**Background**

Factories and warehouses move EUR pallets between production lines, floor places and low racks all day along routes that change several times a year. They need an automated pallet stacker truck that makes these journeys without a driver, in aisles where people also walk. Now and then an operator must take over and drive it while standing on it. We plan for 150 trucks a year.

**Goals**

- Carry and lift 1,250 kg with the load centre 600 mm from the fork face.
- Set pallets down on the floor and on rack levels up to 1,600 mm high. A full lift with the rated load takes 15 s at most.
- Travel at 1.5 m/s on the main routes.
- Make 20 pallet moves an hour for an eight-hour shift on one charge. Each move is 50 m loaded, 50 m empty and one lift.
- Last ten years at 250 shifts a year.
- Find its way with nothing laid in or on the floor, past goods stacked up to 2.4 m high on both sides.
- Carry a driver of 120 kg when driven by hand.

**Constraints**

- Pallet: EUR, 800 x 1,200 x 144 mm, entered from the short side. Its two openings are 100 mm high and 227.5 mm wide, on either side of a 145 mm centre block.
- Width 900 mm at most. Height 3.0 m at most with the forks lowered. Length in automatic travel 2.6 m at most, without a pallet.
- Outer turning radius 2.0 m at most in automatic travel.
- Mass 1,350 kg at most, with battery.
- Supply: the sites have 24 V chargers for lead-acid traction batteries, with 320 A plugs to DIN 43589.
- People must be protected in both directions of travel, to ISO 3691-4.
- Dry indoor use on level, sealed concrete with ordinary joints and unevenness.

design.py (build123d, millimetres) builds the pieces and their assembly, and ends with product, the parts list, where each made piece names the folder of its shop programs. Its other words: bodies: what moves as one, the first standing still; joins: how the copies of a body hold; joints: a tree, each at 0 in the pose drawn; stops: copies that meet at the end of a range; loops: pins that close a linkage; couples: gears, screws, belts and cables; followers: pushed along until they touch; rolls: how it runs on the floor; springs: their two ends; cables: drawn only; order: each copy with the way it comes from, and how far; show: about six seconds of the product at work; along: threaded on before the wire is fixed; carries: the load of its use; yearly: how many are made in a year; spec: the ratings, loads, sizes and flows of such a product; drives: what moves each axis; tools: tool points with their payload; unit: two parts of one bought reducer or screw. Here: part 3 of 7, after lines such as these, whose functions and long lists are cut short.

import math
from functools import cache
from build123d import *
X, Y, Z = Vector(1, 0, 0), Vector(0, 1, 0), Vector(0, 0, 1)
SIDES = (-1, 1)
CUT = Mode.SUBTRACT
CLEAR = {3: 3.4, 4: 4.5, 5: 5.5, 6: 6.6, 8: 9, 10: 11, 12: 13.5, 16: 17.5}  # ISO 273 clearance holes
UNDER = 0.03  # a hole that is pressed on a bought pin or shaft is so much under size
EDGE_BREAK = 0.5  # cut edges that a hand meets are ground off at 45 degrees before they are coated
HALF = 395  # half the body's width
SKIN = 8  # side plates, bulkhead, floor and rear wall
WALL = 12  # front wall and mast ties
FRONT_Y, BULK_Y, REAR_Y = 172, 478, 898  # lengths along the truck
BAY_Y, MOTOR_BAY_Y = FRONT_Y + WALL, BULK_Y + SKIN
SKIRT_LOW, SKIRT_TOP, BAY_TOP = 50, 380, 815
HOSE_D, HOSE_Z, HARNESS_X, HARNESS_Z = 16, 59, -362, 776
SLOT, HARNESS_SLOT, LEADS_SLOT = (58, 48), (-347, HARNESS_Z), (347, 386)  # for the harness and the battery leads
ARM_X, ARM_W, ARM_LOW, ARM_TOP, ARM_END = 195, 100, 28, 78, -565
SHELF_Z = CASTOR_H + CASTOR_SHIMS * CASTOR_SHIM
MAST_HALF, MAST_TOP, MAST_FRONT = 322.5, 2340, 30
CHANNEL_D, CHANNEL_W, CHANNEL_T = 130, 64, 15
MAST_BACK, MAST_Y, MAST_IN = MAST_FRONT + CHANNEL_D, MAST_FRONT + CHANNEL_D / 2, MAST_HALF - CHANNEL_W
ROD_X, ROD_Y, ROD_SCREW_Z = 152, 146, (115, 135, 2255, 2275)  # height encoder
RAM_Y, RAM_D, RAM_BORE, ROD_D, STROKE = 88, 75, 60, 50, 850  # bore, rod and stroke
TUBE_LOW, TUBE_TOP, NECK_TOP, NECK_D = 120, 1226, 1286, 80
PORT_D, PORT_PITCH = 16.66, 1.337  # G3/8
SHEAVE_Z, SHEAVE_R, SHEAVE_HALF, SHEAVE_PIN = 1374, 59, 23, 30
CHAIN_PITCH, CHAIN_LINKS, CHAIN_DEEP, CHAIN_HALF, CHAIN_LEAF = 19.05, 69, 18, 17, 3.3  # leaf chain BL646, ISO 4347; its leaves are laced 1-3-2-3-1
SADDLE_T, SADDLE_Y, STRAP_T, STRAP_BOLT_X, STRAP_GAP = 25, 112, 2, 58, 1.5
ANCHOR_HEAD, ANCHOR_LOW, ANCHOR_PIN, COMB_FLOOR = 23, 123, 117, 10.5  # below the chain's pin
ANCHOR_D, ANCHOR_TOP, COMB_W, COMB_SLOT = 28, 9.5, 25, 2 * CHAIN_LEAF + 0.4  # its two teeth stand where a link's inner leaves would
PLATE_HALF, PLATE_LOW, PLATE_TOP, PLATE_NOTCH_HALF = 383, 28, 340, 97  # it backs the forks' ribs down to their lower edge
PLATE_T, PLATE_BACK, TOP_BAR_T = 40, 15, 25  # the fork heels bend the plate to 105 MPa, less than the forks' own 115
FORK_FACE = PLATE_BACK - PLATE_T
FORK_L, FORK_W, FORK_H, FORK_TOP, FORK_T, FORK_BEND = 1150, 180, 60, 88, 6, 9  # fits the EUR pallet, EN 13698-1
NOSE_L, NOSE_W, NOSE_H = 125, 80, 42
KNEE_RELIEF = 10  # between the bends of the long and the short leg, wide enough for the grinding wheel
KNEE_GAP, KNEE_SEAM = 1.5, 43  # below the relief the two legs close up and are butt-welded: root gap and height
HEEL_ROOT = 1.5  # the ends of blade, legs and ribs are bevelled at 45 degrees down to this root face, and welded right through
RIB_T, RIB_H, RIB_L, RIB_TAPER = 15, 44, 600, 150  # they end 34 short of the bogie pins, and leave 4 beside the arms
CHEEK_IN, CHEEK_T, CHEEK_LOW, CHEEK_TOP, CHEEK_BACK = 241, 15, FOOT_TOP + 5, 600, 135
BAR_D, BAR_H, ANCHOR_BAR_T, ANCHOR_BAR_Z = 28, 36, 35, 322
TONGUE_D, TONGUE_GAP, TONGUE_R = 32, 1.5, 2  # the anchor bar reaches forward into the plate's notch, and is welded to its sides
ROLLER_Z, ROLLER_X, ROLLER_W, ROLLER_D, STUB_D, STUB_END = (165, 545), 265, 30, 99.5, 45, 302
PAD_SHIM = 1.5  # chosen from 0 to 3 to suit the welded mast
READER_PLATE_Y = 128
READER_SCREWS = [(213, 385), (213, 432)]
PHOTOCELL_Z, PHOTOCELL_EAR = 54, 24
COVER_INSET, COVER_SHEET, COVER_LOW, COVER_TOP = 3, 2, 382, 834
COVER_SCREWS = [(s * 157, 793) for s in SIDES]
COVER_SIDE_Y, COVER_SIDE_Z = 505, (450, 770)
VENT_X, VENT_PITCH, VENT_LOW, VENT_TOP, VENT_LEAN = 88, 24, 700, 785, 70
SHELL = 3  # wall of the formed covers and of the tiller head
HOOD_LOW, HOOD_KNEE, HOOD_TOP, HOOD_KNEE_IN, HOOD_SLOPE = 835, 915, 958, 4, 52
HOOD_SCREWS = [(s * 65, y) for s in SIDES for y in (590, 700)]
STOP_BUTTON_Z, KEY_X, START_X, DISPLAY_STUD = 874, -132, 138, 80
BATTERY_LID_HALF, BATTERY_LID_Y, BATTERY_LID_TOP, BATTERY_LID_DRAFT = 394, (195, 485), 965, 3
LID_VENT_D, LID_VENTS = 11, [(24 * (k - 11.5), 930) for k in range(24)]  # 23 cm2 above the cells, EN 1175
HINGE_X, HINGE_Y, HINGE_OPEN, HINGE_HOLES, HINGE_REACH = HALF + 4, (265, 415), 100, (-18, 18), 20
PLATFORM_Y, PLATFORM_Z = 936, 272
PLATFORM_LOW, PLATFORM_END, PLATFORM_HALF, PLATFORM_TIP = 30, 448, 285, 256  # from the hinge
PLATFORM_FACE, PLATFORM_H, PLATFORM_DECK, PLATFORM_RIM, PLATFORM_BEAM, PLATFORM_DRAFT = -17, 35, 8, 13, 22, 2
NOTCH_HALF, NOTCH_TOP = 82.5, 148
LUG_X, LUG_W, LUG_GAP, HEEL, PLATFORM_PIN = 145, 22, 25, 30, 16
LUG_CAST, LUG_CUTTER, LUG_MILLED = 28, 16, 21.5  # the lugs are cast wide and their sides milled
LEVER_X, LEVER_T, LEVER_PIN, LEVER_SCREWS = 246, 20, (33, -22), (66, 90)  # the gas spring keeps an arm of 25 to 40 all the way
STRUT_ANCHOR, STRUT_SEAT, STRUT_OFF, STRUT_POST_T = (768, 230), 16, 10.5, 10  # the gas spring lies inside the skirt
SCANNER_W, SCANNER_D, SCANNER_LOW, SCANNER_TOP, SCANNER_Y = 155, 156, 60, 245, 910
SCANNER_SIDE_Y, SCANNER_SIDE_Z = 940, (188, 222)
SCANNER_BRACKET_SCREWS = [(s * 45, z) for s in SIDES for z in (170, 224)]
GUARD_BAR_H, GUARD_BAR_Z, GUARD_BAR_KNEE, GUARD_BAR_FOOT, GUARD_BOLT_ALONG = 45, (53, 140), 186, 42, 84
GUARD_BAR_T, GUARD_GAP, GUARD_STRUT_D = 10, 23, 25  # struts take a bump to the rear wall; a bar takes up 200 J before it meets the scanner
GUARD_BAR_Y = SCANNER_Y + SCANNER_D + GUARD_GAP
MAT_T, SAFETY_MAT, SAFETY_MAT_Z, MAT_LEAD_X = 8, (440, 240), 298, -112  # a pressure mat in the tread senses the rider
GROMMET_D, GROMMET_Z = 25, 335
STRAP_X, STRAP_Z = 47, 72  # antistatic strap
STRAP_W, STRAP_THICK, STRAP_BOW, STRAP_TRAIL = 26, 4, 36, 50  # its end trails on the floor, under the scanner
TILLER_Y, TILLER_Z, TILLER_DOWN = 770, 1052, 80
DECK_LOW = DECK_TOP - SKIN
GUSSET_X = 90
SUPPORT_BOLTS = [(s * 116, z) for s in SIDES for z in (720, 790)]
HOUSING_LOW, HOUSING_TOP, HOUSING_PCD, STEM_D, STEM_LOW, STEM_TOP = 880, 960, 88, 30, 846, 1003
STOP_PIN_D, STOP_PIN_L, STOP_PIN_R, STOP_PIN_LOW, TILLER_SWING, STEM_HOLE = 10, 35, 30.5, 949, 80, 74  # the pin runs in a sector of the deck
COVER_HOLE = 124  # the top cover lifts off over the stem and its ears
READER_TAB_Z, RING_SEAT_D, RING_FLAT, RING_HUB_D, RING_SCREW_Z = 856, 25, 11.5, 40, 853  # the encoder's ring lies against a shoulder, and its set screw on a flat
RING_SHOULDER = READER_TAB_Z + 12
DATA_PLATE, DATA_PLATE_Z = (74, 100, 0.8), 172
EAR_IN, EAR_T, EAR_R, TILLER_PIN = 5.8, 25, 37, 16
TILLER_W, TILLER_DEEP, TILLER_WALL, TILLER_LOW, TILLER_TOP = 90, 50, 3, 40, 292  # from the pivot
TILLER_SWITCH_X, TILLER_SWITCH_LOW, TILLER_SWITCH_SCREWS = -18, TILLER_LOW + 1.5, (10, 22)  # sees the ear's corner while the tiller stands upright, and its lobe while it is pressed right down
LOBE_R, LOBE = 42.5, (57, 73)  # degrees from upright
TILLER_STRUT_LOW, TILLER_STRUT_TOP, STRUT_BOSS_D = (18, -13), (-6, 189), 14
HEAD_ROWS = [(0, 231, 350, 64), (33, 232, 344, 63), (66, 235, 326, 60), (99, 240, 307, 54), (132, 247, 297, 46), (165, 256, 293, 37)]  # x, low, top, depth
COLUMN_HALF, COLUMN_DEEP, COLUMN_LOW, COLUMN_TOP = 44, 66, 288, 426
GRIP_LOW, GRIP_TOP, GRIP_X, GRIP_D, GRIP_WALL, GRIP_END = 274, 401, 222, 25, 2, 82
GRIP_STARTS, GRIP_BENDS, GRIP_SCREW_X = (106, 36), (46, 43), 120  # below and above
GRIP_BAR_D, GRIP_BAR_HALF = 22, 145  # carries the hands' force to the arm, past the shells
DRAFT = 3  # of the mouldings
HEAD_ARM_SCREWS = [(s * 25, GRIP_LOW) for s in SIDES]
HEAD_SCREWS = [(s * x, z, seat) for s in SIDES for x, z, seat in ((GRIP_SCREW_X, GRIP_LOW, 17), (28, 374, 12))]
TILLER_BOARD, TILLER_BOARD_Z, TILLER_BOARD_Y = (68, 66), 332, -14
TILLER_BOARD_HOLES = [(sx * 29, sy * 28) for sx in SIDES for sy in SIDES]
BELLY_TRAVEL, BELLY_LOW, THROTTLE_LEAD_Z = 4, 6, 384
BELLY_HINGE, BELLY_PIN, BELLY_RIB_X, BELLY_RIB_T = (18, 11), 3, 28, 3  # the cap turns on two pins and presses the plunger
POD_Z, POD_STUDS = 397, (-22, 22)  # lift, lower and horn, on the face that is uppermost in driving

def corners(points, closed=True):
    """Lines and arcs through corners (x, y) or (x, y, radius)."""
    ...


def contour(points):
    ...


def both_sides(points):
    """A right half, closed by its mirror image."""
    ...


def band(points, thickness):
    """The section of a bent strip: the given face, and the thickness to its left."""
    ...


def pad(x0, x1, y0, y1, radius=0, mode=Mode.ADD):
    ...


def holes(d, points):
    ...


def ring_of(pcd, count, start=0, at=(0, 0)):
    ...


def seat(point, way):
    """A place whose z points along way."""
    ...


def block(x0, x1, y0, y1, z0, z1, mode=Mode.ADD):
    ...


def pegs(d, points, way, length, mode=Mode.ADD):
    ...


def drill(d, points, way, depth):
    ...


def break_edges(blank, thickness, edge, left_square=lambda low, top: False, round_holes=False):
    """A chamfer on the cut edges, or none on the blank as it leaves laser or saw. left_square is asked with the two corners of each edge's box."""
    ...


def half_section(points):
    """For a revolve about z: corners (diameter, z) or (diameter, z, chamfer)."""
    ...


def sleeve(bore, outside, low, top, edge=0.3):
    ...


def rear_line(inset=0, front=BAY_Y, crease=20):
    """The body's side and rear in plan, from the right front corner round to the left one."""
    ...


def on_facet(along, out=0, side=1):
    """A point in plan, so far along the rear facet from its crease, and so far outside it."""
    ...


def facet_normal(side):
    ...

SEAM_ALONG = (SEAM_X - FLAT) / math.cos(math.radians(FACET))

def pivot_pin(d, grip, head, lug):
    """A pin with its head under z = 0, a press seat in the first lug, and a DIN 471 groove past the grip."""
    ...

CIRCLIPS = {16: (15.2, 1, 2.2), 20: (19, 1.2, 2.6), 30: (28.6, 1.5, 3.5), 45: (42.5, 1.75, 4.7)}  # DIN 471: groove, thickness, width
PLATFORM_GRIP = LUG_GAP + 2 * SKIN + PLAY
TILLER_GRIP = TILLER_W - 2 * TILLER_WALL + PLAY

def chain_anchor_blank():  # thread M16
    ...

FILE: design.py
def make_chain_anchor():
    """A comb that takes all three packs of the end link, so that the pin has the chain's four shear planes."""
    blank = chain_anchor_blank()
    with BuildPart() as anchor:
        add(blank)
        with BuildSketch(Plane.XY.offset(-COMB_FLOOR)):
            Rectangle(2 * ANCHOR_D, 2 * ANCHOR_D)
            Rectangle(COMB_W, 2 * ANCHOR_D, mode=CUT)
            Rectangle(COMB_SLOT, 2 * ANCHOR_D)
        extrude(amount=COMB_FLOOR + ANCHOR_TOP, mode=CUT)
        drill(8.1, [(-COMB_W / 2, 0, 0)], X, COMB_W)
        drill(4, [(-12, 0, -ANCHOR_PIN)], X, 24)  # a pin keeps the nut from running off
    return anchor.part


def make_ram_saddle():
    """One of two; the chain runs down between them."""
    with BuildPart() as saddle:
        with BuildSketch():
            add(contour([(CHAIN_HALF + 4, MAST_BACK), (74, MAST_BACK), (74, SADDLE_Y, 3), (CHAIN_HALF + 4, SADDLE_Y)]))
            holes(NECK_D, [(0, RAM_Y)])
        extrude(amount=SADDLE_T / 2, both=True)
        drill(8, [(STRAP_BOLT_X, SADDLE_Y, 0)], Y, 18)
    return saddle.part


def make_ram_strap():
    r, ear = NECK_D / 2, SADDLE_Y - STRAP_GAP - RAM_Y
    with BuildPart() as strap:
        extrude(band([(74, ear), (r, ear, 5), (r, -r, r), (-r, -r, r), (-r, ear, 5), (-74, ear)], STRAP_T), amount=11, both=True)
        drill(CLEAR[8], [(s * STRAP_BOLT_X, ear, 0) for s in SIDES], -Y, STRAP_T)
    return strap.part


def make_port_elbow():  # G3/8, with the hose-burst valve in its stud
    with BuildPart() as elbow:
        pegs(PORT_D, [(0, 0, 0)], Z, 12)
        block(-12, 12, -12, 12, HOSE_Z - ARM_TOP - 11, 0)
        pegs(20, [(0, 12, HOSE_Z - ARM_TOP)], Y, 28)
        drill(8, [(0, 0, 12)], -Z, 18 + ARM_TOP - HOSE_Z)
        drill(7, [(0, 0, HOSE_Z - ARM_TOP)], Y, 40)
    return elbow.part


# ======================================================================== Carriage
def make_carriage_plate(edge=EDGE_BREAK):
    notch = FORK_W / 2 - FORK_T - RIB_T  # flush with the ribs that it backs
    with BuildPart() as plate:
        with BuildSketch(Plane.XZ):
            add(contour(both_sides([(PLATE_HALF, PLATE_LOW, 8), (PLATE_HALF, PLATE_TOP, 38), (PLATE_NOTCH_HALF, PLATE_TOP, 6), (PLATE_NOTCH_HALF, 262, 14)])))
            for s in SIDES:
                pad(s * ARM_X - notch, s * ARM_X + notch, 0, ARM_TOP + 4, 6, CUT)  # over the support arms
            pad(-14.5, 14.5, 0, PHOTOCELL_Z + 19, 4, CUT)
        extrude(amount=-PLATE_T)
        drill(4, [(s * PHOTOCELL_EAR, PLATE_T, PHOTOCELL_Z) for s in SIDES], -Y, 9)
        break_edges(plate.part, PLATE_T, edge)
    return plate.part


def fork_pressing(edge):
    """One blank: the blade, two long legs, and two short ones that close in to the nose. At each knee two legs meet, and are welded into one."""
    inner, knee, outer = FORK_W / 2 - FORK_T - FORK_BEND, NOSE_L - FORK_L, FORK_BEND + FORK_T
    nose = (NOSE_W / 2 - outer, -FORK_L + 8)
    leg = band([(0, -FORK_T), (FORK_BEND, -FORK_T, FORK_BEND), (FORK_BEND, -FORK_H)], FORK_T)
    web = contour([(FORK_BEND, KNEE_SEAM - FORK_H), (outer, KNEE_SEAM - FORK_H), (outer, -FORK_H), (FORK_BEND, -FORK_H)])
    slant = Vector(nose[0] - inner, nose[1] - knee, 0)
    short = slant.length - KNEE_RELIEF / 2
    lip = (KNEE_RELIEF - KNEE_GAP) / 2 + FORK_BEND * math.tan(math.radians(slant.get_angle(-Y)) / 2)
    with BuildPart() as fork:
        with BuildSketch():
            add(contour(both_sides([(inner, 0), (inner, knee), nose, (0, -FORK_L, 60)])))
        extrude(amount=-FORK_T)
        break_edges(fork.part, FORK_T, edge, lambda low, top: top.Y > nose[1] + 1)  # round the nose
        with BuildPart(mode=Mode.PRIVATE) as legs:
            extrude(Plane((inner, 0, 0), x_dir=X, z_dir=-Y) * leg, amount=-knee - KNEE_RELIEF / 2)
            tip = Plane(Vector(inner, knee, 0) + slant.normalized() * KNEE_RELIEF / 2, x_dir=Z.cross(slant.normalized()), z_dir=slant)
            extrude(tip * leg, amount=short)
            extrude(Plane((inner, knee + KNEE_RELIEF / 2, 0), x_dir=X, z_dir=-Y) * web, amount=lip, dir=-Y)  # below their bends both legs reach on into the corner
            extrude(tip * web, amount=lip, dir=-slant.normalized())
            with BuildSketch(Plane(tip.origin, x_dir=slant, z_dir=-tip.x_dir)):
                add(contour([(-lip, -FORK_H), (short, -NOSE_H), (short, -FORK_H)]))
            extrude(amount=-outer - 1, mode=CUT)
            break_edges(legs.part, FORK_T, edge, lambda low, top: low.Y > -1 or low.Z > -FORK_T - 1)  # but for the heel, and where they leave the blade
        add([legs.part, legs.part.mirror(Plane.YZ)])
    return fork.part


def make_fork():
    pressing, deep = fork_pressing(EDGE_BREAK), FORK_T - HEEL_ROOT
    with BuildPart() as fork:
        add(pressing)
        with BuildSketch(Plane.YZ):
            add(contour([(0, -deep), (0, 0), (-deep, 0)]))
        extrude(amount=FORK_W / 2, both=True, mode=CUT)
        with BuildSketch():  # the legs, from outside; in the bends the bevels are joined by hand
            for s in SIDES:
                add(contour([(s * FORK_W / 2, 0), (s * (FORK_W / 2 - deep), 0), (s * FORK_W / 2, -deep)]))
        extrude(amount=-FORK_H - 1, mode=CUT)
    return fork.part


def make_fork_rib(edge=EDGE_BREAK, side=1):
    """It stands to the right of its arm, and its end is bevelled on the arm's side."""
    deep = RIB_T - HEEL_ROOT
    with BuildPart() as rib:
        with BuildSketch(Plane.YZ):
            add(contour([(0, 0), (0, RIB_H), (RIB_TAPER - RIB_L, RIB_H), (-RIB_L, 18), (-RIB_L, 0)]))
        extrude(amount=RIB_T / 2, both=True)
        break_edges(rib.part, RIB_T, edge, lambda low, top: low.Y > -1 or low.Z > 1 and top.Z > RIB_H - 1)  # its end and its top are welded
        if edge:
            with BuildSketch():
                add(contour([(-side * RIB_T / 2, 0), (side * (deep - RIB_T / 2), 0), (-side * RIB_T / 2, -deep)]))
            extrude(amount=RIB_H, mode=CUT)
    return rib.part


def make_left_fork_rib(edge=EDGE_BREAK):
    return make_fork_rib(edge, -1)


def make_carriage_cheek(edge=EDGE_BREAK):
    with BuildPart() as cheek:
        with BuildSketch(Plane.YZ):
            add(contour([(PLATE_BACK, CHEEK_LOW), (CHEEK_BACK, CHEEK_LOW, 15), (CHEEK_BACK, CHEEK_TOP, 35), (PLATE_BACK, CHEEK_TOP, 10)]))
            holes(40.3, [(MAST_Y, z) for z in ROLLER_Z])
        extrude(amount=CHEEK_T)
        break_edges(cheek.part, CHEEK_T, edge)
    return cheek.part


def make_carriage_top_bar(edge=EDGE_BREAK):
    with BuildPart() as bar:
        with BuildSketch(Plane.XZ):
            pad(-CHEEK_IN - CHEEK_T, CHEEK_IN + CHEEK_T, 517, 570, 3)
        extrude(amount=-TOP_BAR_T)
        break_edges(bar.part, TOP_BAR_T, edge)
    return bar.part


def make_heel_bar():
    with BuildPart() as bar:
        with BuildSketch(Plane.YZ):
            Rectangle(BAR_D, BAR_H)
        extrude(amount=CHEEK_IN, both=True)
    return bar.part


def make_anchor_bar(edge=EDGE_BREAK):
    """The whole load hangs on it; its tongue carries the bending past the anchor's hole."""
    tongue = PLATE_NOTCH_HALF - TONGUE_GAP
    with BuildPart() as bar:
        with BuildSketch():
            add(contour(both_sides([(tongue, -TONGUE_D), (tongue, 0, TONGUE_R), (CHEEK_IN, 0), (CHEEK_IN, BAR_D)])))
        extrude(amount=ANCHOR_BAR_T)
        drill(16.5, [(0, RAM_Y - SHEAVE_R - PLATE_BACK, 0)], Z, ANCHOR_BAR_T)
        break_edges(bar.part, ANCHOR_BAR_T, edge)
    return bar.part


def make_roller_stub():
    """z is the distance from the truck's centre line."""
    groove, clip, _ = CIRCLIPS[STUB_D]
    out, end = CHEEK_IN + CHEEK_T, ROLLER_X + ROLLER_W + 0.1
    with BuildPart() as stub:
        revolve(half_section([(0, CHEEK_IN + 4), (40, CHEEK_IN + 4, 1), (40, out), (55, out), (55, ROLLER_X, 0.5), (STUB_D - 0.02, ROLLER_X), (STUB_D - 0.02, end), (groove, end), (groove, end + clip + 0.1),
                              (STUB_D - 0.02, end + clip + 0.1), (STUB_D - 0.02, STUB_END, 0.8), (20, STUB_END, 0.5), (20, STUB_END - 14), (0, STUB_END - 14)]), Axis.Z)
    return stub.part


def make_side_pad():
    face = MAST_HALF - CHANNEL_T - 0.45
    with BuildPart() as button:
        revolve(half_section([(0, STUB_END - 10), (20.08, STUB_END - 10, 1), (20.08, STUB_END + PAD_SHIM), (32, STUB_END + PAD_SHIM), (32, face, 1), (0, face)]), Axis.Z)
    return button.part


def make_roller_tyre():
    with BuildPart() as tyre:
        revolve(half_section([(60.2, 0.5), (ROLLER_D, 0.5, 2.5), (ROLLER_D, ROLLER_W - 0.5, 2.5), (60.2, ROLLER_W - 0.5), (60.2, 23), (76.1, 23), (76.1, 7), (60.2, 7)]), Axis.Z)
    return tyre.part


def make_roller_inner_ring():
    with BuildPart() as ring:
        revolve(half_section([(STUB_D, 0, 0.5), (60, 0), (60, 7.1), (76, 7.1), (76, 22.9), (60, 22.9), (60, ROLLER_W), (STUB_D, ROLLER_W)]), Axis.Z)
    return ring.part


def make_reader_plate():
    with BuildPart() as plate:
        with BuildSketch(Plane.XZ):
            add(contour([(CHEEK_IN, 365), (CHEEK_IN, 480), (185, 480, 8), (185, 365, 8)]))
            holes(5, READER_SCREWS)
        extrude(amount=-5)
    return plate.part


def make_height_reader():
    with BuildPart() as reader:
        with BuildSketch(Plane.XZ.offset(-READER_PLATE_Y)):
            pad(185, 238, 455, 515, 5)
        extrude(amount=36)
        pegs(24, [(212, READER_PLATE_Y - 36, 485)], -Y, 3)  # cap
        pegs(10, [(212, READER_PLATE_Y - 39, 485)], -Y, 3)
        block(ROD_X - 11, 186, 112, 126, 474, 494)
        block(ROD_X - 11, ROD_X + 11, 112, ROD_Y + 7, 474, 494)  # the fork round the rod
        block(ROD_X - 6.6, ROD_X + 6.6, ROD_Y - 6.6, ROD_Y + 8, 470, 500, CUT)
        block(204, 222, READER_PLATE_Y - 6, READER_PLATE_Y, 375, 456)
        drill(CLEAR[5], [(x, READER_PLATE_Y, z) for x, z in READER_SCREWS], -Y, 6)
    return reader.part


def make_photocell():
    face = FORK_FACE + 11
    with BuildPart() as cell:
        block(-12.5, 12.5, face, PLATE_BACK + 11, -16, 16)
        block(-PHOTOCELL_EAR - 6, PHOTOCELL_EAR + 6, PLATE_BACK, PLATE_BACK + 3, -8, 8)
        drill(9, [(0, face, s * 7) for s in SIDES], Y, 1)  # lenses
        drill(CLEAR[4], [(s * PHOTOCELL_EAR, PLATE_BACK, 0) for s in SIDES], Y, 3)
    return cell.part

# ======================================================================== Covers
def make_motor_cover(edge=EDGE_BREAK):
    face = REAR_Y - COVER_INSET
    with BuildPart() as cover:
        extrude(Pos(0, 0, COVER_LOW) * band(rear_line(COVER_INSET, MOTOR_BAY_Y + 1, 8), COVER_SHEET), amount=COVER_TOP - COVER_LOW)
        with BuildSketch(Plane.XZ.offset(-face)):
            for s in SIDES:
                for x in (VENT_X + k * VENT_PITCH for k in range(4)):
                    add(contour([(s * (x + 6), VENT_LOW, 1.5), (s * (x + 6 - VENT_LEAN), VENT_TOP, 3), (s * (x - 6 - VENT_LEAN), VENT_TOP, 1.5), (s * (x - 6), VENT_LOW, 3)]))
            pad(-42, 42, 722, 734, 5)
        extrude(amount=COVER_SHEET, mode=CUT)
        drill(7, [(x, face, z) for x, z in COVER_SCREWS], -Y, COVER_SHEET)
        for s in SIDES:
            drill(7, [(s * HALF, COVER_SIDE_Y, z) for z in COVER_SIDE_Z], X * -s, 10)
        break_edges(cover.part, COVER_SHEET, edge, lambda low, top: top.Y < face - 1 and COVER_LOW + 1 < low.Z and top.Z < COVER_TOP - 1)  # the vents from outside only
    return cover.part


def hood_plan(z, side, rear, front):
    """The top cover's outline at a height, drawn in by so much at its sides, rear and front."""
    line = rear_line(COVER_INSET + side, MOTOR_BAY_Y + 2 + front, 60)
    return Pos(0, 0, z) * contour([(x, y - rear + side, r) if r else (x, y, 34 - side) for x, y, r in line])


def top_cover_form(wall=0, below=0):
    """The outside; with wall, the inside; below carries the drafted skirt on past the trim line."""
    lean = HOOD_KNEE_IN / (HOOD_KNEE - HOOD_LOW)
    low, knee, top = wall - below * lean, HOOD_KNEE_IN + wall, HOOD_KNEE_IN + 10 + 0.8 * wall
    rows = [(HOOD_LOW - below, low, low, low), (HOOD_KNEE - 0.45 * wall, knee, knee, knee), (HOOD_TOP - wall, top, HOOD_KNEE_IN + HOOD_SLOPE + 0.37 * wall, top)]
    with BuildPart() as form:
        loft([hood_plan(*row) for row in rows], ruled=True)
        fillet([e for e in form.edges() if all(abs((e @ t).Z - rows[1][0]) < 0.01 for t in (0, 1))], 15 - wall)
        fillet(form.edges().group_by(Axis.Z)[-1], 13 - wall)
    return form.part


HOOD_FACE = Plane((0, REAR_Y - COVER_INSET - HOOD_KNEE_IN * (STOP_BUTTON_Z - HOOD_LOW) / (HOOD_KNEE - HOOD_LOW), STOP_BUTTON_Z), x_dir=X, z_dir=(0, HOOD_KNEE - HOOD_LOW, HOOD_KNEE_IN))
CONSOLE = Plane((0, REAR_Y - COVER_INSET - HOOD_KNEE_IN - 0.47 * HOOD_SLOPE, HOOD_KNEE + 0.47 * (HOOD_TOP - HOOD_KNEE)), x_dir=X, z_dir=(0, HOOD_TOP - HOOD_KNEE, HOOD_SLOPE))
HOOD_HOLES = [(22.3, HOOD_FACE, 0), (22.3, CONSOLE, KEY_X), (22.3, CONSOLE, START_X), (16, CONSOLE, 0), *[(CLEAR[5], CONSOLE, s * DISPLAY_STUD) for s in SIDES]]  # IEC 60947-5-1 panel holes


def make_top_cover():
    outside, inside = top_cover_form(), top_cover_form(SHELL, 1)
    with BuildPart() as cover:
        add(outside)
        add(inside, mode=CUT)
        drill(COVER_HOLE, [(0, TILLER_Y, HOOD_TOP)], -Z, 5)
        drill(CLEAR[8], [(x, y, HOOD_TOP) for x, y in HOOD_SCREWS], -Z, 5)
        for d, face, x in HOOD_HOLES:
            drill(d, [face.origin + X * x + face.z_dir], -face.z_dir, 6)
    return cover.part


def battery_lid_form(wall=0, below=0):
    lean, low, top = math.tan(math.radians(BATTERY_LID_DRAFT)), BAY_TOP + 0.1 - below, BATTERY_LID_TOP - wall
    half, (front, back) = BATTERY_LID_HALF - wall, BATTERY_LID_Y
    with BuildPart() as form:
        with BuildSketch(Plane.XZ):
            add(contour(both_sides([(half + below * lean, low), (half - (top - BAY_TOP) * lean, top, 78 - wall)])))
        extrude(amount=-back - 10)
        with BuildSketch(Plane.YZ):
            add(contour([(front + wall - below * lean, low), (back - wall + below * lean, low), (back - wall - 200 * lean, BAY_TOP + 200), (front + wall + 200 * lean, BAY_TOP + 200)]))
        extrude(amount=HALF + 10, both=True, mode=Mode.INTERSECT)
        fillet([e for e in form.edges() if e.center().Z > low + 1 and abs(e.center().Y - (front + back) / 2) > 100], 22 - wall)
    return form.part


LID_LEAF = Pos(BATTERY_LID_HALF, 0, BAY_TOP) * Rot(0, -BATTERY_LID_DRAFT, 0)  # z runs up the lid's right wall
LID_LEAF_OUT = (LID_LEAF * Pos(1, 0, 0)).position - LID_LEAF.position


def on_lid_wall(out):
    return [(LID_LEAF * Pos(out, y + dy, HINGE_REACH)).position for y in HINGE_Y for dy in HINGE_HOLES]


def make_battery_lid():  # it stands open while the battery is charged
    outside, inside = battery_lid_form(), battery_lid_form(SHELL, 1)
    with BuildPart() as lid:
        add(outside)
        add(inside, mode=CUT)
        drill(CLEAR[5], on_lid_wall(1), -LID_LEAF_OUT, 6)
        drill(LID_VENT_D, [(x, BATTERY_LID_Y[1], z) for x, z in LID_VENTS], -Y, 15)
    return lid.part


def make_hinge_fixed_leaf():
    """About the pin, which runs along y."""
    face = HALF - HINGE_X
    with BuildPart() as leaf:
        block(face, face + 2, -30, 30, -30, -4.3)
        for y in (-30, 10.2):
            block(face, face + 2, y, y + 19.8, -5, -2)
            pegs(8, [(0, y, 0)], Y, 19.8)
        pegs(4, [(0, -30, 0)], Y, 60)
        drill(CLEAR[5], [(face, y, -HINGE_REACH) for y in HINGE_HOLES], X, 2)
    return leaf.part


def make_hinge_moving_leaf():
    wall = Pos(-HINGE_X, 0, -BAY_TOP) * LID_LEAF
    with BuildPart() as leaf:
        with Locations(wall):
            block(0, 2, -30, 30, 4.4, 30)
            block(0, 2, -10, 10, 1, 5)
        pegs(8, [(0, -10, 0)], Y, 20)
        with Locations(Rot(0, 90 - HINGE_OPEN, 0)):
            block(0, 9, -10, 10, HALF + 2 - HINGE_X + 0.02, 1)  # the heel that stops it open
        drill(4.1, [(0, -11, 0)], Y, 22)
        drill(CLEAR[5], [(wall * Pos(-1, y, HINGE_REACH)).position for y in HINGE_HOLES], LID_LEAF_OUT, 4)
    return leaf.part


def make_stop_button_body():
    with BuildPart() as body:
        revolve(half_section([(0, -47), (21, -47), (21, -14), (22, -14), (22, 0), (34, 0), (34, 11, 1), (16.2, 11), (16.2, -4), (18.2, -4), (18.2, -14), (0, -14)]), Axis.Z)
    return body.part


def make_stop_button_head():
    with BuildPart() as head:
        revolve(Plane.XZ * contour([(0, -9), (9, -9), (9, -4), (8, -4), (8, 17), (37, 17, 2), (37, 38, 16), (0, 41)]), Axis.Z)
    return head.part


def make_panel_switch(key):
    with BuildPart() as switch:
        revolve(half_section([(0, -40), (21, -40), (21, -14), (22, -14), (22, 0), (30, 0), (30, 9, 1.5), (22, 9), (22, 14, 1), (0, 14)]), Axis.Z)
        if key:
            with BuildSketch(Plane.YZ):
                pad(-4, 4, 12, 22)
                pad(-11, 11, 20, 42, 8)
            extrude(amount=1.5, both=True)
    return switch.part


def make_panel_nut():
    with BuildPart() as nut:
        revolve(sleeve(22, 29, 0, 6), Axis.Z)
        with PolarLocations(14.5, 8):
            Cylinder(1.5, 14, mode=CUT)
    return nut.part


def make_display():
    with BuildPart() as display:
        with BuildSketch():
            RectangleRounded(196, 40, 6)
        extrude(amount=7)
        block(-60, 10, -12, 12, 6, 7, CUT)
        drill(13, [(x, 0, 7) for x in (28, 48, 68)], -Z, 1)  # keys
        pegs(5, [(s * DISPLAY_STUD, 0, 0) for s in SIDES], -Z, 12)
        pegs(13, [(0, 0, 0)], -Z, 16)
    return display.part


# ======================================================================== Platform, floor scanner and guard bars
def platform_outline(inset=0, lugs=True, front=0):
    low, lug = PLATFORM_LOW + max(inset, front), LUG_CAST / 2
    tongue = [(LUG_X - lug, low, 4), (LUG_X - lug, -HEEL, 3), (LUG_X + lug, -HEEL, 3), (LUG_X + lug, low, 4)] if lugs else []
    return contour(both_sides([(NOTCH_HALF + inset, NOTCH_TOP + inset, 12 + inset), (NOTCH_HALF + inset, low, 8), *tongue, (PLATFORM_HALF - inset, low, 8), (PLATFORM_TIP - inset, PLATFORM_END - inset, 42 - inset)]))


def platform_casting():
    """Parted on its tread face. The front rim is a beam that the lugs twist."""
    tread = Plane((0, PLATFORM_FACE, 0), x_dir=-X, z_dir=Y)
    with BuildPart() as platform:
        extrude(tread * platform_outline(), amount=PLATFORM_H, taper=PLATFORM_DRAFT)
        extrude(tread.offset(PLATFORM_H) * platform_outline(PLATFORM_RIM, False, PLATFORM_BEAM), amount=PLATFORM_DECK - PLATFORM_H, taper=PLATFORM_DRAFT, mode=CUT)
        fillet(platform.faces().filter_by(Axis.Y).sort_by(Axis.Y)[1].edges(), 5)
    return platform.part


LUG_SIDES = [s * LUG_X + t * (LUG_W + LUG_CUTTER) / 2 for s in SIDES for t in SIDES]
LUG_RUN = (-HEEL - LUG_CUTTER, LUG_MILLED)
PLATFORM_HOLES = [(s * (LEVER_X + LEVER_T / 2), PLATFORM_FACE, z) for s in SIDES for z in LEVER_SCREWS]  # the lever's pair and its twin hold the casting on the mill


def make_platform():
    casting = platform_casting()
    with BuildPart() as platform:
        add(casting)
        with BuildSketch(Plane.XZ):
            with Locations(*[(x, sum(LUG_RUN) / 2) for x in LUG_SIDES]):
                SlotCenterToCenter(LUG_RUN[1] - LUG_RUN[0], LUG_CUTTER, rotation=90)
        extrude(amount=PLATFORM_H, both=True, mode=CUT)
        drill(PLATFORM_PIN + 2, [(s * LUG_X - LUG_W, 0, 0) for s in SIDES], X, 2 * LUG_W)
        drill(8, PLATFORM_HOLES, Y, PLATFORM_DECK)
    return platform.part


def make_platform_mat():
    with BuildPart() as mat:
        with BuildSketch(Plane.XZ):
            add(platform_outline(14, False))
            pad(LEVER_X - 8, PLATFORM_HALF, 0, LEVER_SCREWS[1] + 20, 6, CUT)
            with Locations((0, SAFETY_MAT_Z)):
                RectangleRounded(SAFETY_MAT[0] + 1, SAFETY_MAT[1] + 1, 6, mode=CUT)
            pad(MAT_LEAD_X - 3, MAT_LEAD_X + 3, 0, SAFETY_MAT_Z, mode=CUT)  # its lead
        extrude(amount=MAT_T)
    return mat.part


def make_safety_mat():
    with BuildPart() as mat:
        with BuildSketch(Plane.XZ):
            RectangleRounded(*SAFETY_MAT, 6)
        extrude(amount=MAT_T)
    return mat.part


def make_platform_cheek():
    wall = REAR_Y - PLATFORM_Y
    with BuildPart() as cheek:
        with BuildSketch(Plane.YZ):
            add(contour([(wall, -75), (wall + 10, -75, 5), (23, -14, 20), (23, 23, 22), (PLATFORM_FACE - 1, 23, 2), (PLATFORM_FACE - 1, 38), (wall, 38)]))
            holes(PLATFORM_PIN, [(0, 0)])
        extrude(amount=SKIN)
    return cheek.part


def make_platform_stop():
    """The lug lies against its face when folded; the heel bears under it when the platform is down."""
    with BuildPart() as stop:
        with BuildSketch(Plane.YZ):
            pad(REAR_Y - PLATFORM_Y, PLATFORM_FACE - 0.05, 0.05 - PLATFORM_FACE, 41)
        extrude(amount=LUG_GAP / 2, both=True)
    return stop.part


def make_platform_pin():
    return pivot_pin(PLATFORM_PIN, PLATFORM_GRIP, (22, 4), SKIN)


def make_strut_lever():
    (y, z), top = LEVER_PIN, LEVER_SCREWS[1] + 12
    with BuildPart() as lever:
        with BuildSketch(Plane.YZ):
            add(contour([(PLATFORM_FACE, top), (PLATFORM_FACE - 12, top, 3), (PLATFORM_FACE - 12, z - 11, 32), (y + 11, z - 11, 10), (y + 11, z + 11, 10), (PLATFORM_FACE, z + 11, 14)]))
            holes(6, [LEVER_PIN])
        extrude(amount=LEVER_T)
        drill(CLEAR[8], [(LEVER_T / 2, PLATFORM_FACE, z) for z in LEVER_SCREWS], -Y, 12)
    return lever.part


def make_strut_post():
    (y, z), shelf = STRUT_ANCHOR, SHELF_Z + WALL
    with BuildPart() as post:
        with BuildSketch(Plane.YZ):
            add(contour([(y - 25, shelf), (y + 35, shelf), (y + 12, z + 12, 11), (y - 12, z + 12, 11)]))
            holes(6, [STRUT_ANCHOR])
        extrude(amount=STRUT_POST_T)
    return post.part


def make_gas_spring_tube():
    """The eye's pin runs along x through the origin; the strut runs along z."""
    with BuildPart() as tube:
        pegs(16, [(-5, 0, 0)], X, 10)
        pegs(9, [(0, 0, 5)], Z, 16)
        revolve(half_section([(0, 20), (18, 20, 2), (18, 122, 1), (8.1, 122), (8.1, 30), (0, 30)]), Axis.Z)
        drill(8.1, [(-5, 0, 0)], X, 10)
    return tube.part


def make_gas_spring_rod():
    with BuildPart() as rod:
        pegs(16, [(-5, 0, 0)], X, 10)
        pegs(8, [(0, 0, 5)], Z, 110)
        drill(8.1, [(-5, 0, 0)], X, 10)
    return rod.part


def make_shoulder_screw():  # ISO 7379, 8 on M6
    with BuildPart() as screw:
        revolve(half_section([(0, -STRUT_SEAT - 11), (6, -STRUT_SEAT - 11, 0.6), (6, -STRUT_SEAT), (8, -STRUT_SEAT), (8, 0), (13, 0), (13, 5.5, 0.5), (0, 5.5)]), Axis.Z)
        with BuildSketch(Plane.XY.offset(5.5)):
            RegularPolygon(2, 6, major_radius=False)
        extrude(amount=-3.5, mode=CUT)
    return screw.part


def make_platform_switch():
    with BuildPart() as switch:
        revolve(half_section([(0, -45), (10, -45), (10, -40), (12, -40), (12, 0, 0.5), (0, 0)]), Axis.Z)
    return switch.part


def make_guard_bar(edge=EDGE_BREAK):
    line = [on_facet(SEAM_ALONG - 6), (*on_facet(GUARD_BAR_FOOT), 25), (GUARD_BAR_KNEE - 6, GUARD_BAR_Y, 25)]
    with BuildPart() as bar:
        extrude(band(both_sides(line), -GUARD_BAR_T), amount=GUARD_BAR_H)
        drill(12, [(s * LUG_X, GUARD_BAR_Y, GUARD_BAR_H / 2) for s in SIDES], Y, GUARD_BAR_T)
        for s in SIDES:
            drill(CLEAR[8], [(*on_facet(GUARD_BOLT_ALONG, GUARD_BAR_T, s), GUARD_BAR_H / 2)], -facet_normal(s), GUARD_BAR_T)
        break_edges(bar.part, GUARD_BAR_T, edge)
    return bar.part


def make_scanner_bracket():
    half = SCANNER_W / 2 + 3
    with BuildPart() as bracket:
        extrude(Pos(0, 0, 155) * band([(-half, 58), (-half, 0, 7), (half, 0, 7), (half, 58)], 3), amount=85)
        drill(CLEAR[6], [(x, 0, z) for x, z in SCANNER_BRACKET_SCREWS], Y, 3)
        drill(CLEAR[8], [(-half, SCANNER_SIDE_Y - REAR_Y, z) for z in SCANNER_SIDE_Z], X, 2 * half)  # wide, to level the scan
    return bracket.part


def make_safety_scanner():
    half = SCANNER_W / 2
    with BuildPart() as scanner:
        with BuildSketch(Plane.XY.offset(150)):
            add(contour(both_sides([(half, 0, 4), (half, SCANNER_D, 22)])))
        extrude(amount=SCANNER_TOP - 150)
        fillet(scanner.edges().group_by(Axis.Z)[-1], 3)
        block(-half, half, 0, 28, SCANNER_LOW, 151)
        pegs(20, [(s * 26, 76, SCANNER_TOP) for s in SIDES], Z, 26)  # plugs
        for s in SIDES:
            drill(6, [(s * half, SCANNER_SIDE_Y - SCANNER_Y, z) for z in SCANNER_SIDE_Z], X * -s, 12)
    return scanner.part


def make_scanner_window():
    with BuildPart() as window:
        revolve(half_section([(0, SCANNER_LOW), (100, SCANNER_LOW, 4), (104, 92), (124, 150), (0, 150)]), Axis.Z)
    return window.part


def make_grommet():
    with BuildPart() as grommet:
        revolve(half_section([(17, -SKIN - 2), (GROMMET_D + 3, -SKIN - 2, 1), (GROMMET_D + 3, -SKIN), (GROMMET_D, -SKIN), (GROMMET_D, 0), (GROMMET_D + 7, 0), (GROMMET_D + 7, 3, 1), (17, 3)]), Axis.Z)
    return grommet.part


def make_slot_grommet(wall):
    with BuildPart() as grommet:
        for y, thick, lip in ((-1.5, 1.5, 1.5), (0, wall, 0), (wall, 1.5, 3)):
            with BuildSketch(Plane.XZ.offset(-y)):
                RectangleRounded(SLOT[0] + 2 * lip, SLOT[1] + 2 * lip, 12 + lip)
                RectangleRounded(SLOT[0] - 3, SLOT[1] - 3, 10.5, mode=CUT)
            extrude(amount=-thick)
    return grommet.part


def make_antistatic_strap():  # of a conductive grade of NBR
    with BuildPart() as strap:
        with BuildSketch(Plane.YZ):
            add(band([(0, STRAP_Z + 14), (0, 0, STRAP_BOW), (STRAP_TRAIL, 0)], STRAP_THICK))
        extrude(amount=STRAP_W / 2, both=True)
        fillet(strap.edges().filter_by(Axis.Y).group_by(Axis.Z)[-1], 4)
        drill(CLEAR[6], [(0, 0, STRAP_Z)], Y, STRAP_THICK)
    return strap.part


# ======================================================================== Tiller
def make_support_back():
    with BuildPart() as back:
        with BuildSketch(Plane.XZ):
            pad(-132, 132, 700, 810, 8)
            holes(CLEAR[8], SUPPORT_BOLTS)
        extrude(amount=-SKIN)
    return back.part


STAY_Y = REAR_Y - COVER_INSET - COVER_SHEET - SKIN


def make_support_gusset():
    root = MOTOR_BAY_Y + SKIN
    with BuildPart() as gusset:
        with BuildSketch(Plane.YZ):
            add(contour([(root, 706), (700, 790, 60), (STAY_Y, 788), (STAY_Y, 812), (815, DECK_LOW), (565, DECK_LOW), (root, 802)]))
            add(contour([(560, 790, 14), (700, 835, 14), (700, 905, 14), (600, 905, 14)]), mode=CUT)
        extrude(amount=SKIN)
    return gusset.part


def make_tiller_deck():
    a = math.radians(TILLER_SWING)
    apex = TILLER_Y - (STOP_PIN_D / 2 + 0.05) / math.sin(a)
    with BuildPart() as deck:
        with BuildSketch(mode=Mode.PRIVATE) as sector:
            add(contour(both_sides([(0, apex), (60 * math.sin(a), apex + 60 * math.cos(a)), (60, TILLER_Y + 60)])))
            with Locations((0, TILLER_Y)):
                Circle(STEM_HOLE / 2, mode=Mode.INTERSECT)
        with BuildSketch():
            pad(-108, 108, 560, TILLER_Y + COVER_HOLE / 2 + 1, 10)
            add(sector.sketch, mode=CUT)
            holes(50.4, [(0, TILLER_Y)])
            holes(6, HOOD_SCREWS + ring_of(HOUSING_PCD, 4, 45, (0, TILLER_Y)))
        extrude(amount=SKIN)
    return deck.part


def make_cover_stay():
    with BuildPart() as stay:
        with BuildSketch(Plane.XZ):
            add(contour(both_sides([(135, 787, 4), (140, 778, 4), (175, 778, 6), (175, 816, 6)])))
            holes(6, COVER_SCREWS)
        extrude(amount=-SKIN)
    return stay.part


def make_reader_tab():
    with BuildPart() as tab:
        with BuildSketch():
            add(contour([(GUSSET_X, -22), (GUSSET_X, 22), (28, 22, 4), (28, -22, 4)]))
            holes(4, [(38, s * 12) for s in SIDES])
        extrude(amount=-SKIN)
    return tab.part


def make_tiller_housing():
    with BuildPart() as housing:
        revolve(half_section([(34, HOUSING_LOW, 0.5), (50, HOUSING_LOW, 1), (50, DECK_LOW - 9), (HOUSING_PCD + 14, DECK_LOW - 9, 0.5), (HOUSING_PCD + 14, DECK_LOW), (50, DECK_LOW), (50, HOUSING_TOP, 1), (34, HOUSING_TOP, 0.5)]), Axis.Z)
        drill(CLEAR[6], [(x, y, DECK_LOW) for x, y in ring_of(HOUSING_PCD, 4, 45)], -Z, 9)
    return housing.part


STEM_CLIP_Z = HOUSING_LOW - 2.2


def make_tiller_stem():
    d, (groove, clip, _), seat_z = STEM_D - 0.03, CIRCLIPS[STEM_D], HOUSING_TOP + 2
    ring = RING_SEAT_D - 0.04
    with BuildPart() as stem:
        revolve(half_section([(14, STEM_LOW), (ring, STEM_LOW, 1), (ring, RING_SHOULDER), (d, RING_SHOULDER, 1), (d, STEM_CLIP_Z - clip - 0.1), (groove, STEM_CLIP_Z - clip - 0.1), (groove, STEM_CLIP_Z), (d, STEM_CLIP_Z), (d, seat_z),
                              (76, seat_z, 1), (76, STEM_TOP, 3), (14, STEM_TOP, 2)]), Axis.Z)
        drill(STOP_PIN_D - UNDER, [(0, STOP_PIN_R, seat_z)], Z, STOP_PIN_LOW + STOP_PIN_L - seat_z)
        block(-STEM_D / 2, STEM_D / 2, RING_FLAT, STEM_D / 2, STEM_LOW, RING_SCREW_Z + 5, CUT)
    return stem.part


def tiller_ear(lobe):
    """About the pivot. The square corner stops the arm upright, the toe stops it when it is pulled down."""
    a, low, wall = math.radians(TILLER_DOWN), STEM_TOP - TILLER_Z, TILLER_DEEP / 2 + 0.05
    toe = [(r * math.sin(a) + wall * math.cos(a), r * math.cos(a) - wall * math.sin(a)) for r in (48, 29)]
    with BuildPart() as ear:
        with BuildSketch(Plane.YZ):
            add(contour([(-20, low), (20, low), (toe[0][0], toe[0][1] - 10, 5), toe[0], (EAR_R, toe[1][1] + (EAR_R - toe[1][0]) / math.tan(a)), (EAR_R, EAR_R, EAR_R - 1), (-14, EAR_R), (-18, TILLER_LOW - 0.05), (-32, TILLER_LOW - 0.05, 5), (-EAR_R - 1, -10, 30)]))
            if lobe:
                add(contour([(0, 0), *[(*ring_of(2 * LOBE_R, 1, 90 - angle)[0], 2) for angle in LOBE]]))
            holes(TILLER_PIN + 2, [(0, 0)])
            holes(8, [TILLER_STRUT_LOW])
        extrude(amount=EAR_T)
    return ear.part


def make_tiller_ear():
    return tiller_ear(lobe=True)


def make_plain_tiller_ear():  # the upright switch sees nothing but its corner
    return tiller_ear(lobe=False)


def make_tiller_arm():
    with BuildPart() as arm:
        with BuildSketch(Plane.XY.offset(TILLER_LOW)):
            RectangleRounded(TILLER_W, TILLER_DEEP, 6)
            RectangleRounded(TILLER_W - 2 * TILLER_WALL, TILLER_DEEP - 2 * TILLER_WALL, 6 - TILLER_WALL, mode=CUT)
        extrude(amount=TILLER_TOP - TILLER_LOW)
        drill(STRUT_BOSS_D, [(-TILLER_W / 2, *TILLER_STRUT_TOP)], X, TILLER_W)
        drill(GRIP_BAR_D, [(-TILLER_W / 2, 0, GRIP_LOW)], X, TILLER_W)
        drill(CLEAR[5], [(x, -TILLER_DEEP / 2, z) for x, z in HEAD_ARM_SCREWS], Y, TILLER_DEEP)
        drill(CLEAR[3], [(s * TILLER_SWITCH_X, -TILLER_DEEP / 2, TILLER_SWITCH_LOW + z) for s in SIDES for z in TILLER_SWITCH_SCREWS], Y, TILLER_WALL)
    return arm.part


def make_data_plate():
    with BuildPart() as plate:
        with BuildSketch(Plane.XZ):
            RectangleRounded(*DATA_PLATE[:2], 3)
        extrude(amount=-DATA_PLATE[2])
    return plate.part


def make_strut_spacer():
    """Two are welded into the arm; the gas spring's eye goes between them."""
    with BuildPart() as spacer:
        with BuildSketch():
            Circle(STRUT_BOSS_D / 2)
            holes(8.5, [(0, 0)])
        extrude(amount=TILLER_W / 2 - 5.5)
    return spacer.part


def make_grip_bar():
    d, shoulder = GRIP_D - 2 * GRIP_WALL - 0.3, GRIP_STARTS[0]
    with BuildPart() as bar:
        revolve(half_section([(0, -GRIP_BAR_HALF), (d, -GRIP_BAR_HALF, 1), (d, -shoulder), (GRIP_BAR_D, -shoulder), (GRIP_BAR_D, shoulder), (d, shoulder), (d, GRIP_BAR_HALF, 1), (0, GRIP_BAR_HALF)]), Axis.Z)
        drill(5, [(-GRIP_BAR_D, 0, x) for x, _ in HEAD_ARM_SCREWS], X, 2 * GRIP_BAR_D)
        drill(4.6, [(-GRIP_BAR_D, 0, s * GRIP_SCREW_X) for s in SIDES], X, 2 * GRIP_BAR_D)
    return bar.part


def make_tiller_switch(length):
    with BuildPart() as switch:
        block(-8, 8, 0, 10, 0, length)
        drill(3, [(0, 0, z) for z in TILLER_SWITCH_SCREWS], Y, 8)
    return switch.part


TILLER_CHEEK = 10


def make_tiller_cheek():
    with BuildPart() as cheek:
        with BuildSketch(Plane.YZ):
            add(contour(both_sides([(34, -34, 33), (34, 18, 25), (18.5, TILLER_LOW - 5, 4), (18.5, TILLER_LOW + 30, 4)])))
            holes(TILLER_PIN, [(0, 0)])
        extrude(amount=TILLER_CHEEK)
    return cheek.part


def make_tiller_pin():
    return pivot_pin(TILLER_PIN, TILLER_GRIP, (30, 8), TILLER_CHEEK)


def posts(d, points, way, length, draft=1, mode=Mode.ADD):
    """Moulded pegs that widen from the given points on."""
    with Locations(*[seat(p, way) for p in points]):
        Cone(d / 2, d / 2 + length * math.tan(math.radians(draft)), length, align=(Align.CENTER, Align.CENTER, Align.MIN), mode=mode)


def drafted(x0, x1, z0, z1, deep, mode=Mode.ADD):
    """A block that narrows to both sides of the parting at y = 0."""
    for s in SIDES:
        extrude(Plane.XZ * contour([(x0, z0), (x1, z0), (x1, z1), (x0, z1)]), amount=s * deep, taper=DRAFT, mode=mode)


@cache
def head_form(side, wall=0):
    """Half of the tiller head's crescent and centre column, about the pivot; with wall, the room inside."""
    rows, lean, sections = both_sides(HEAD_ROWS[::-1]), math.tan(math.radians(DRAFT)), []
    for k, (x, low, top, deep) in enumerate(rows):
        before, after = rows[max(k - 1, 0)], rows[min(k + 1, len(rows) - 1)]
        low, top, y = low + wall, top - wall * math.hypot(1, (after[2] - before[2]) / (after[0] - before[0])), deep / 2 - wall
        sections.append(Plane.YZ.offset(x) * contour([(0, low), (side * y, low + y * lean, 15 - wall), (side * y, top - y * lean, 15 - wall), (0, top)]))
    with BuildPart(mode=Mode.PRIVATE) as column:
        extrude(Plane.XZ * contour([(s * (COLUMN_HALF - wall), z, 12 - wall) for s, z in ((-1, COLUMN_LOW), (1, COLUMN_LOW), (1, COLUMN_TOP - wall), (-1, COLUMN_TOP - wall))]),
                amount=-side * (COLUMN_DEEP / 2 - wall), taper=DRAFT)
        fillet(column.edges().group_by(Axis.Y)[-1 if side > 0 else 0], 9 - wall)
    with BuildPart() as form:
        loft(sections)
        end = rows[0][0] - wall
        extrude(contour(both_sides([(end, 0), (end - 40 * lean, side * 40)])), amount=COLUMN_TOP, dir=Z, mode=Mode.INTERSECT)
        add(column.part)
    return form.part


def belly_ribs():
    """They carry the belly button's pins; the cap's rear rim rests on their steps."""
    (y, z), step = BELLY_HINGE, BELLY_LOW - 0.05
    with BuildPart() as rib:
        with BuildSketch(Plane.YZ):
            add(contour([(0, -2), (26, -3), (27, step - 0.05), (y + 4, step + 0.05), (y + 4, z + 4, 3.5), (0, z + 4.5)]))
        extrude(amount=BELLY_RIB_T / 2, both=True)
        extrude(Pos(0, 0, -4) * contour(both_sides([(BELLY_RIB_T / 2, 0), (BELLY_RIB_T / 2 - 0.3, 28)])), amount=24, dir=Z, mode=Mode.INTERSECT)
    return [Pos(s * (BELLY_RIB_X + BELLY_RIB_T / 2), 0, COLUMN_TOP) * rib.part for s in SIDES]


def head_counterbores(side):
    with BuildPart() as bores:
        posts(11, [(x, side * (TILLER_DEEP / 2 + 4), z) for x, z in HEAD_ARM_SCREWS], Y * side, 6)
        if side > 0:
            for x, z, y in HEAD_SCREWS:
                posts(8.6, [(x, y, z)], Y, COLUMN_DEEP / 2 + 1 - y)
    return bores.part


def head_shell(side):
    """side 1 faces the driver, side -1 the mast."""
    outside, inside, bores, way, lean = head_form(side), head_form(side, SHELL), head_counterbores(side), Y * side, TILLER_DEEP / 2 * math.tan(math.radians(DRAFT))
    ribs = belly_ribs() if side > 0 else []
    with BuildPart(mode=Mode.PRIVATE) as fittings:
        posts(16, [(x, side * TILLER_DEEP / 2, z) for x, z in HEAD_ARM_SCREWS], way, 9)
        posts(12 if side > 0 else 8, [(x, 0, z) for x, z, _ in HEAD_SCREWS], way, COLUMN_DEEP / 2)
        if side < 0:
            posts(5.6, [(x, TILLER_BOARD_Y, TILLER_BOARD_Z + z) for x, z in TILLER_BOARD_HOLES], way, 20)
        for x in (s * (GRIP_STARTS[0] + 3) for s in SIDES):  # saddles for the grips
            extrude(Pos(0, 0, 230) * contour([(x - 0.8, 0), (x + 0.8, 0), (x + 1.3, side * 28), (x - 1.3, side * 28)]), amount=90, dir=Z)
    with BuildPart() as shell:
        add([outside, *ribs])
        add(inside - fittings.part, mode=CUT)
        add(bores, mode=CUT)
        socket = TILLER_W / 2 + 0.3
        extrude(Pos(0, 0, 220) * contour(both_sides([(socket + lean, 0), (socket, side * TILLER_DEEP / 2, 5.5)])), amount=30, dir=Z, mode=CUT)  # the arm comes in
        for s in SIDES:
            drill(GRIP_D + 0.02, [(s * (GRIP_STARTS[0] - 1), 0, GRIP_LOW)], X * s, 65)
            drill(GRIP_D + 0.1, [(s * (GRIP_STARTS[1] - 1), 0, GRIP_TOP)], X * s, 20)
            drill(4, [(s * 36, 0, THROTTLE_LEAD_Z)], X * s, 12)
        drafted(-8.6, 8.6, COLUMN_TOP - 6, COLUMN_TOP + 2, 8.2, CUT)  # belly switch
        drill(CLEAR[5], [(x, 0, z) for x, z in HEAD_ARM_SCREWS], way, 40)
        if side > 0:
            posts(4.5, [(x, y + 1, z) for x, z, y in HEAD_SCREWS], -Y, 20, 0.6, CUT)
            block(-10, 10, 28, 40, 304, 308, CUT)  # the keypad's tail
        else:
            drill(CLEAR[3], [(x, -COLUMN_DEEP / 2, POD_Z) for x in POD_STUDS], Y, SHELL)
            drill(8, [(0, -COLUMN_DEEP / 2, POD_Z - 6)], Y, SHELL)  # the pod's lead
            for x, z, _ in HEAD_SCREWS:
                deep = 22 if z == GRIP_LOW else COLUMN_DEEP / 2 - SHELL
                posts(3.4, [(x, -deep, z)], Y, deep, 0.6, CUT)
            posts(2.35, [(x, TILLER_BOARD_Y - 14, TILLER_BOARD_Z + z) for x, z in TILLER_BOARD_HOLES], Y, 14, 0.6, CUT)
    return shell.part


def make_head_rear_shell():
    moulding = head_shell(1)
    with BuildPart() as shell:
        add(moulding)
        drill(BELLY_PIN + 0.2, [(-COLUMN_HALF, BELLY_HINGE[0], COLUMN_TOP + BELLY_HINGE[1])], X, 2 * COLUMN_HALF)
    return shell.part


def make_head_front_shell():
    return head_shell(-1)


def make_grip():
    path = Plane.XZ * Wire(corners([(GRIP_STARTS[0], GRIP_LOW), (GRIP_X, GRIP_LOW, GRIP_BENDS[0]), (GRIP_X, GRIP_TOP, GRIP_BENDS[1]), (GRIP_STARTS[1], GRIP_TOP)], closed=False))
    with BuildPart() as grip:
        with BuildSketch(Plane.YZ.offset(GRIP_STARTS[0])):
            with Locations((0, GRIP_LOW)):
                Circle(GRIP_D / 2)
                Circle(GRIP_D / 2 - GRIP_WALL, mode=CUT)
        sweep(path=path)
        drill(4.6, [(GRIP_SCREW_X, -GRIP_D, GRIP_LOW)], Y, 2 * GRIP_D)
    return grip.part


def make_grip_sleeve():
    end, bore = GRIP_X - GRIP_BENDS[1] - 1, GRIP_D - 0.8
    with BuildPart() as rubber:
        revolve(half_section([(bore, GRIP_END), (34, GRIP_END, 2), (38, (GRIP_END + end) / 2), (34, end, 2), (bore, end)]), Axis.Z)
    return rubber.part

def make_thumb_throttle():
    with BuildPart() as throttle:
        with BuildSketch(Plane.YZ):
            add(contour([(-20, 20, 19), (20, 20, 19), (20, -10, 10), (8, -42, 5), (-8, -42, 5), (-20, -10, 10)]))
            holes(GRIP_D, [(0, 0)])
        extrude(amount=17, both=True)
    return throttle.part


def make_keypad():
    with BuildPart() as keypad:
        with BuildSketch(Plane.XZ):
            RectangleRounded(50, 66, 5)
        extrude(amount=-1.2)
        pegs(10, [(x, 1.2, z) for x in (-15, 0, 15) for z in (-22, -7, 8, 23)], Y, 0.6)
    return keypad.part


def make_belly_switch():
    """z = 0 is the top of the column."""
    with BuildPart() as switch:
        block(-11, 11, -11, 11, -26, -SHELL - 0.7)
        block(-8, 8, -8, 8, -4, 1)
        block(-11, 11, -11, 11, 0, 2)
        block(-4.05, 4.05, -4.05, 4.05, -10, 2, CUT)
        block(-6.05, 6.05, -6.05, 6.05, -13 - BELLY_TRAVEL, -10, CUT)
    return switch.part


def make_belly_plunger():
    with BuildPart() as plunger:
        block(-4, 4, -4, 4, -10, BELLY_HINGE[1])
        block(-6, 6, -6, 6, -13, -10)
    return plunger.part


def belly_form(wall=0):
    with BuildPart() as form:
        with BuildSketch(Plane.XY.offset(BELLY_LOW)):
            RectangleRounded(86 - 2 * wall, 56 - 2 * wall, 15 - wall)
        extrude(amount=33 - wall, taper=DRAFT)
        fillet(form.edges().group_by(Axis.Z)[-1], 11 - wall)
    return form.part


def belly_pins():
    """Where each pin begins, inside its rib."""
    return [(s * (BELLY_RIB_X - 2.5), *BELLY_HINGE) for s in SIDES]


def belly_moulding():
    outside, inside, cheek = belly_form(), belly_form(SHELL), BELLY_RIB_X + BELLY_RIB_T + 1.3
    with BuildPart(mode=Mode.PRIVATE) as ribs:
        with BuildSketch(Plane.XY.offset(BELLY_LOW + 1)):
            for s in SIDES:
                pad(s * cheek - 1, s * cheek + 1, BELLY_HINGE[0] - 8, 30)
        extrude(amount=32, taper=-0.6)
        with BuildSketch(Plane.XY.offset(BELLY_HINGE[1] + 0.02)):  # presses the plunger
            Rectangle(20, 2)
        extrude(amount=27, taper=-0.6)
    with BuildPart() as button:
        add(outside)
        add(inside - ribs.part, mode=CUT)
    return button.part


def make_belly_button():
    moulding = belly_moulding()
    with BuildPart() as button:
        add(moulding)
        for point, s in zip(belly_pins(), SIDES):
            drill(BELLY_PIN - UNDER, [point], X * s, 20)
    return button.part


def make_lift_pod():
    """Its back lies on z = 0."""
    with BuildPart() as pod:
        with BuildSketch():
            RectangleRounded(60, 30, 6)
        extrude(amount=8)
        with BuildSketch(Plane.YZ.offset(-25)):  # rocker
            add(contour([(-12, 8), (12, 8), (12, 13, 1.5), (0, 10, 20), (-12, 13, 1.5)]))
        extrude(amount=28)
        pegs(16, [(17, 0, 8)], Z, 3)  # horn
        pegs(3, [(x, 0, 0) for x in POD_STUDS], -Z, 7)
    return pod.part


def circuit_board(size, mounts):
    with BuildPart() as board:
        with BuildSketch():
            RectangleRounded(*size, 3)
            holes(3.2, mounts)
        extrude(amount=1.6)
    return board.part


def make_tiller_board():
    return circuit_board(TILLER_BOARD, TILLER_BOARD_HOLES)
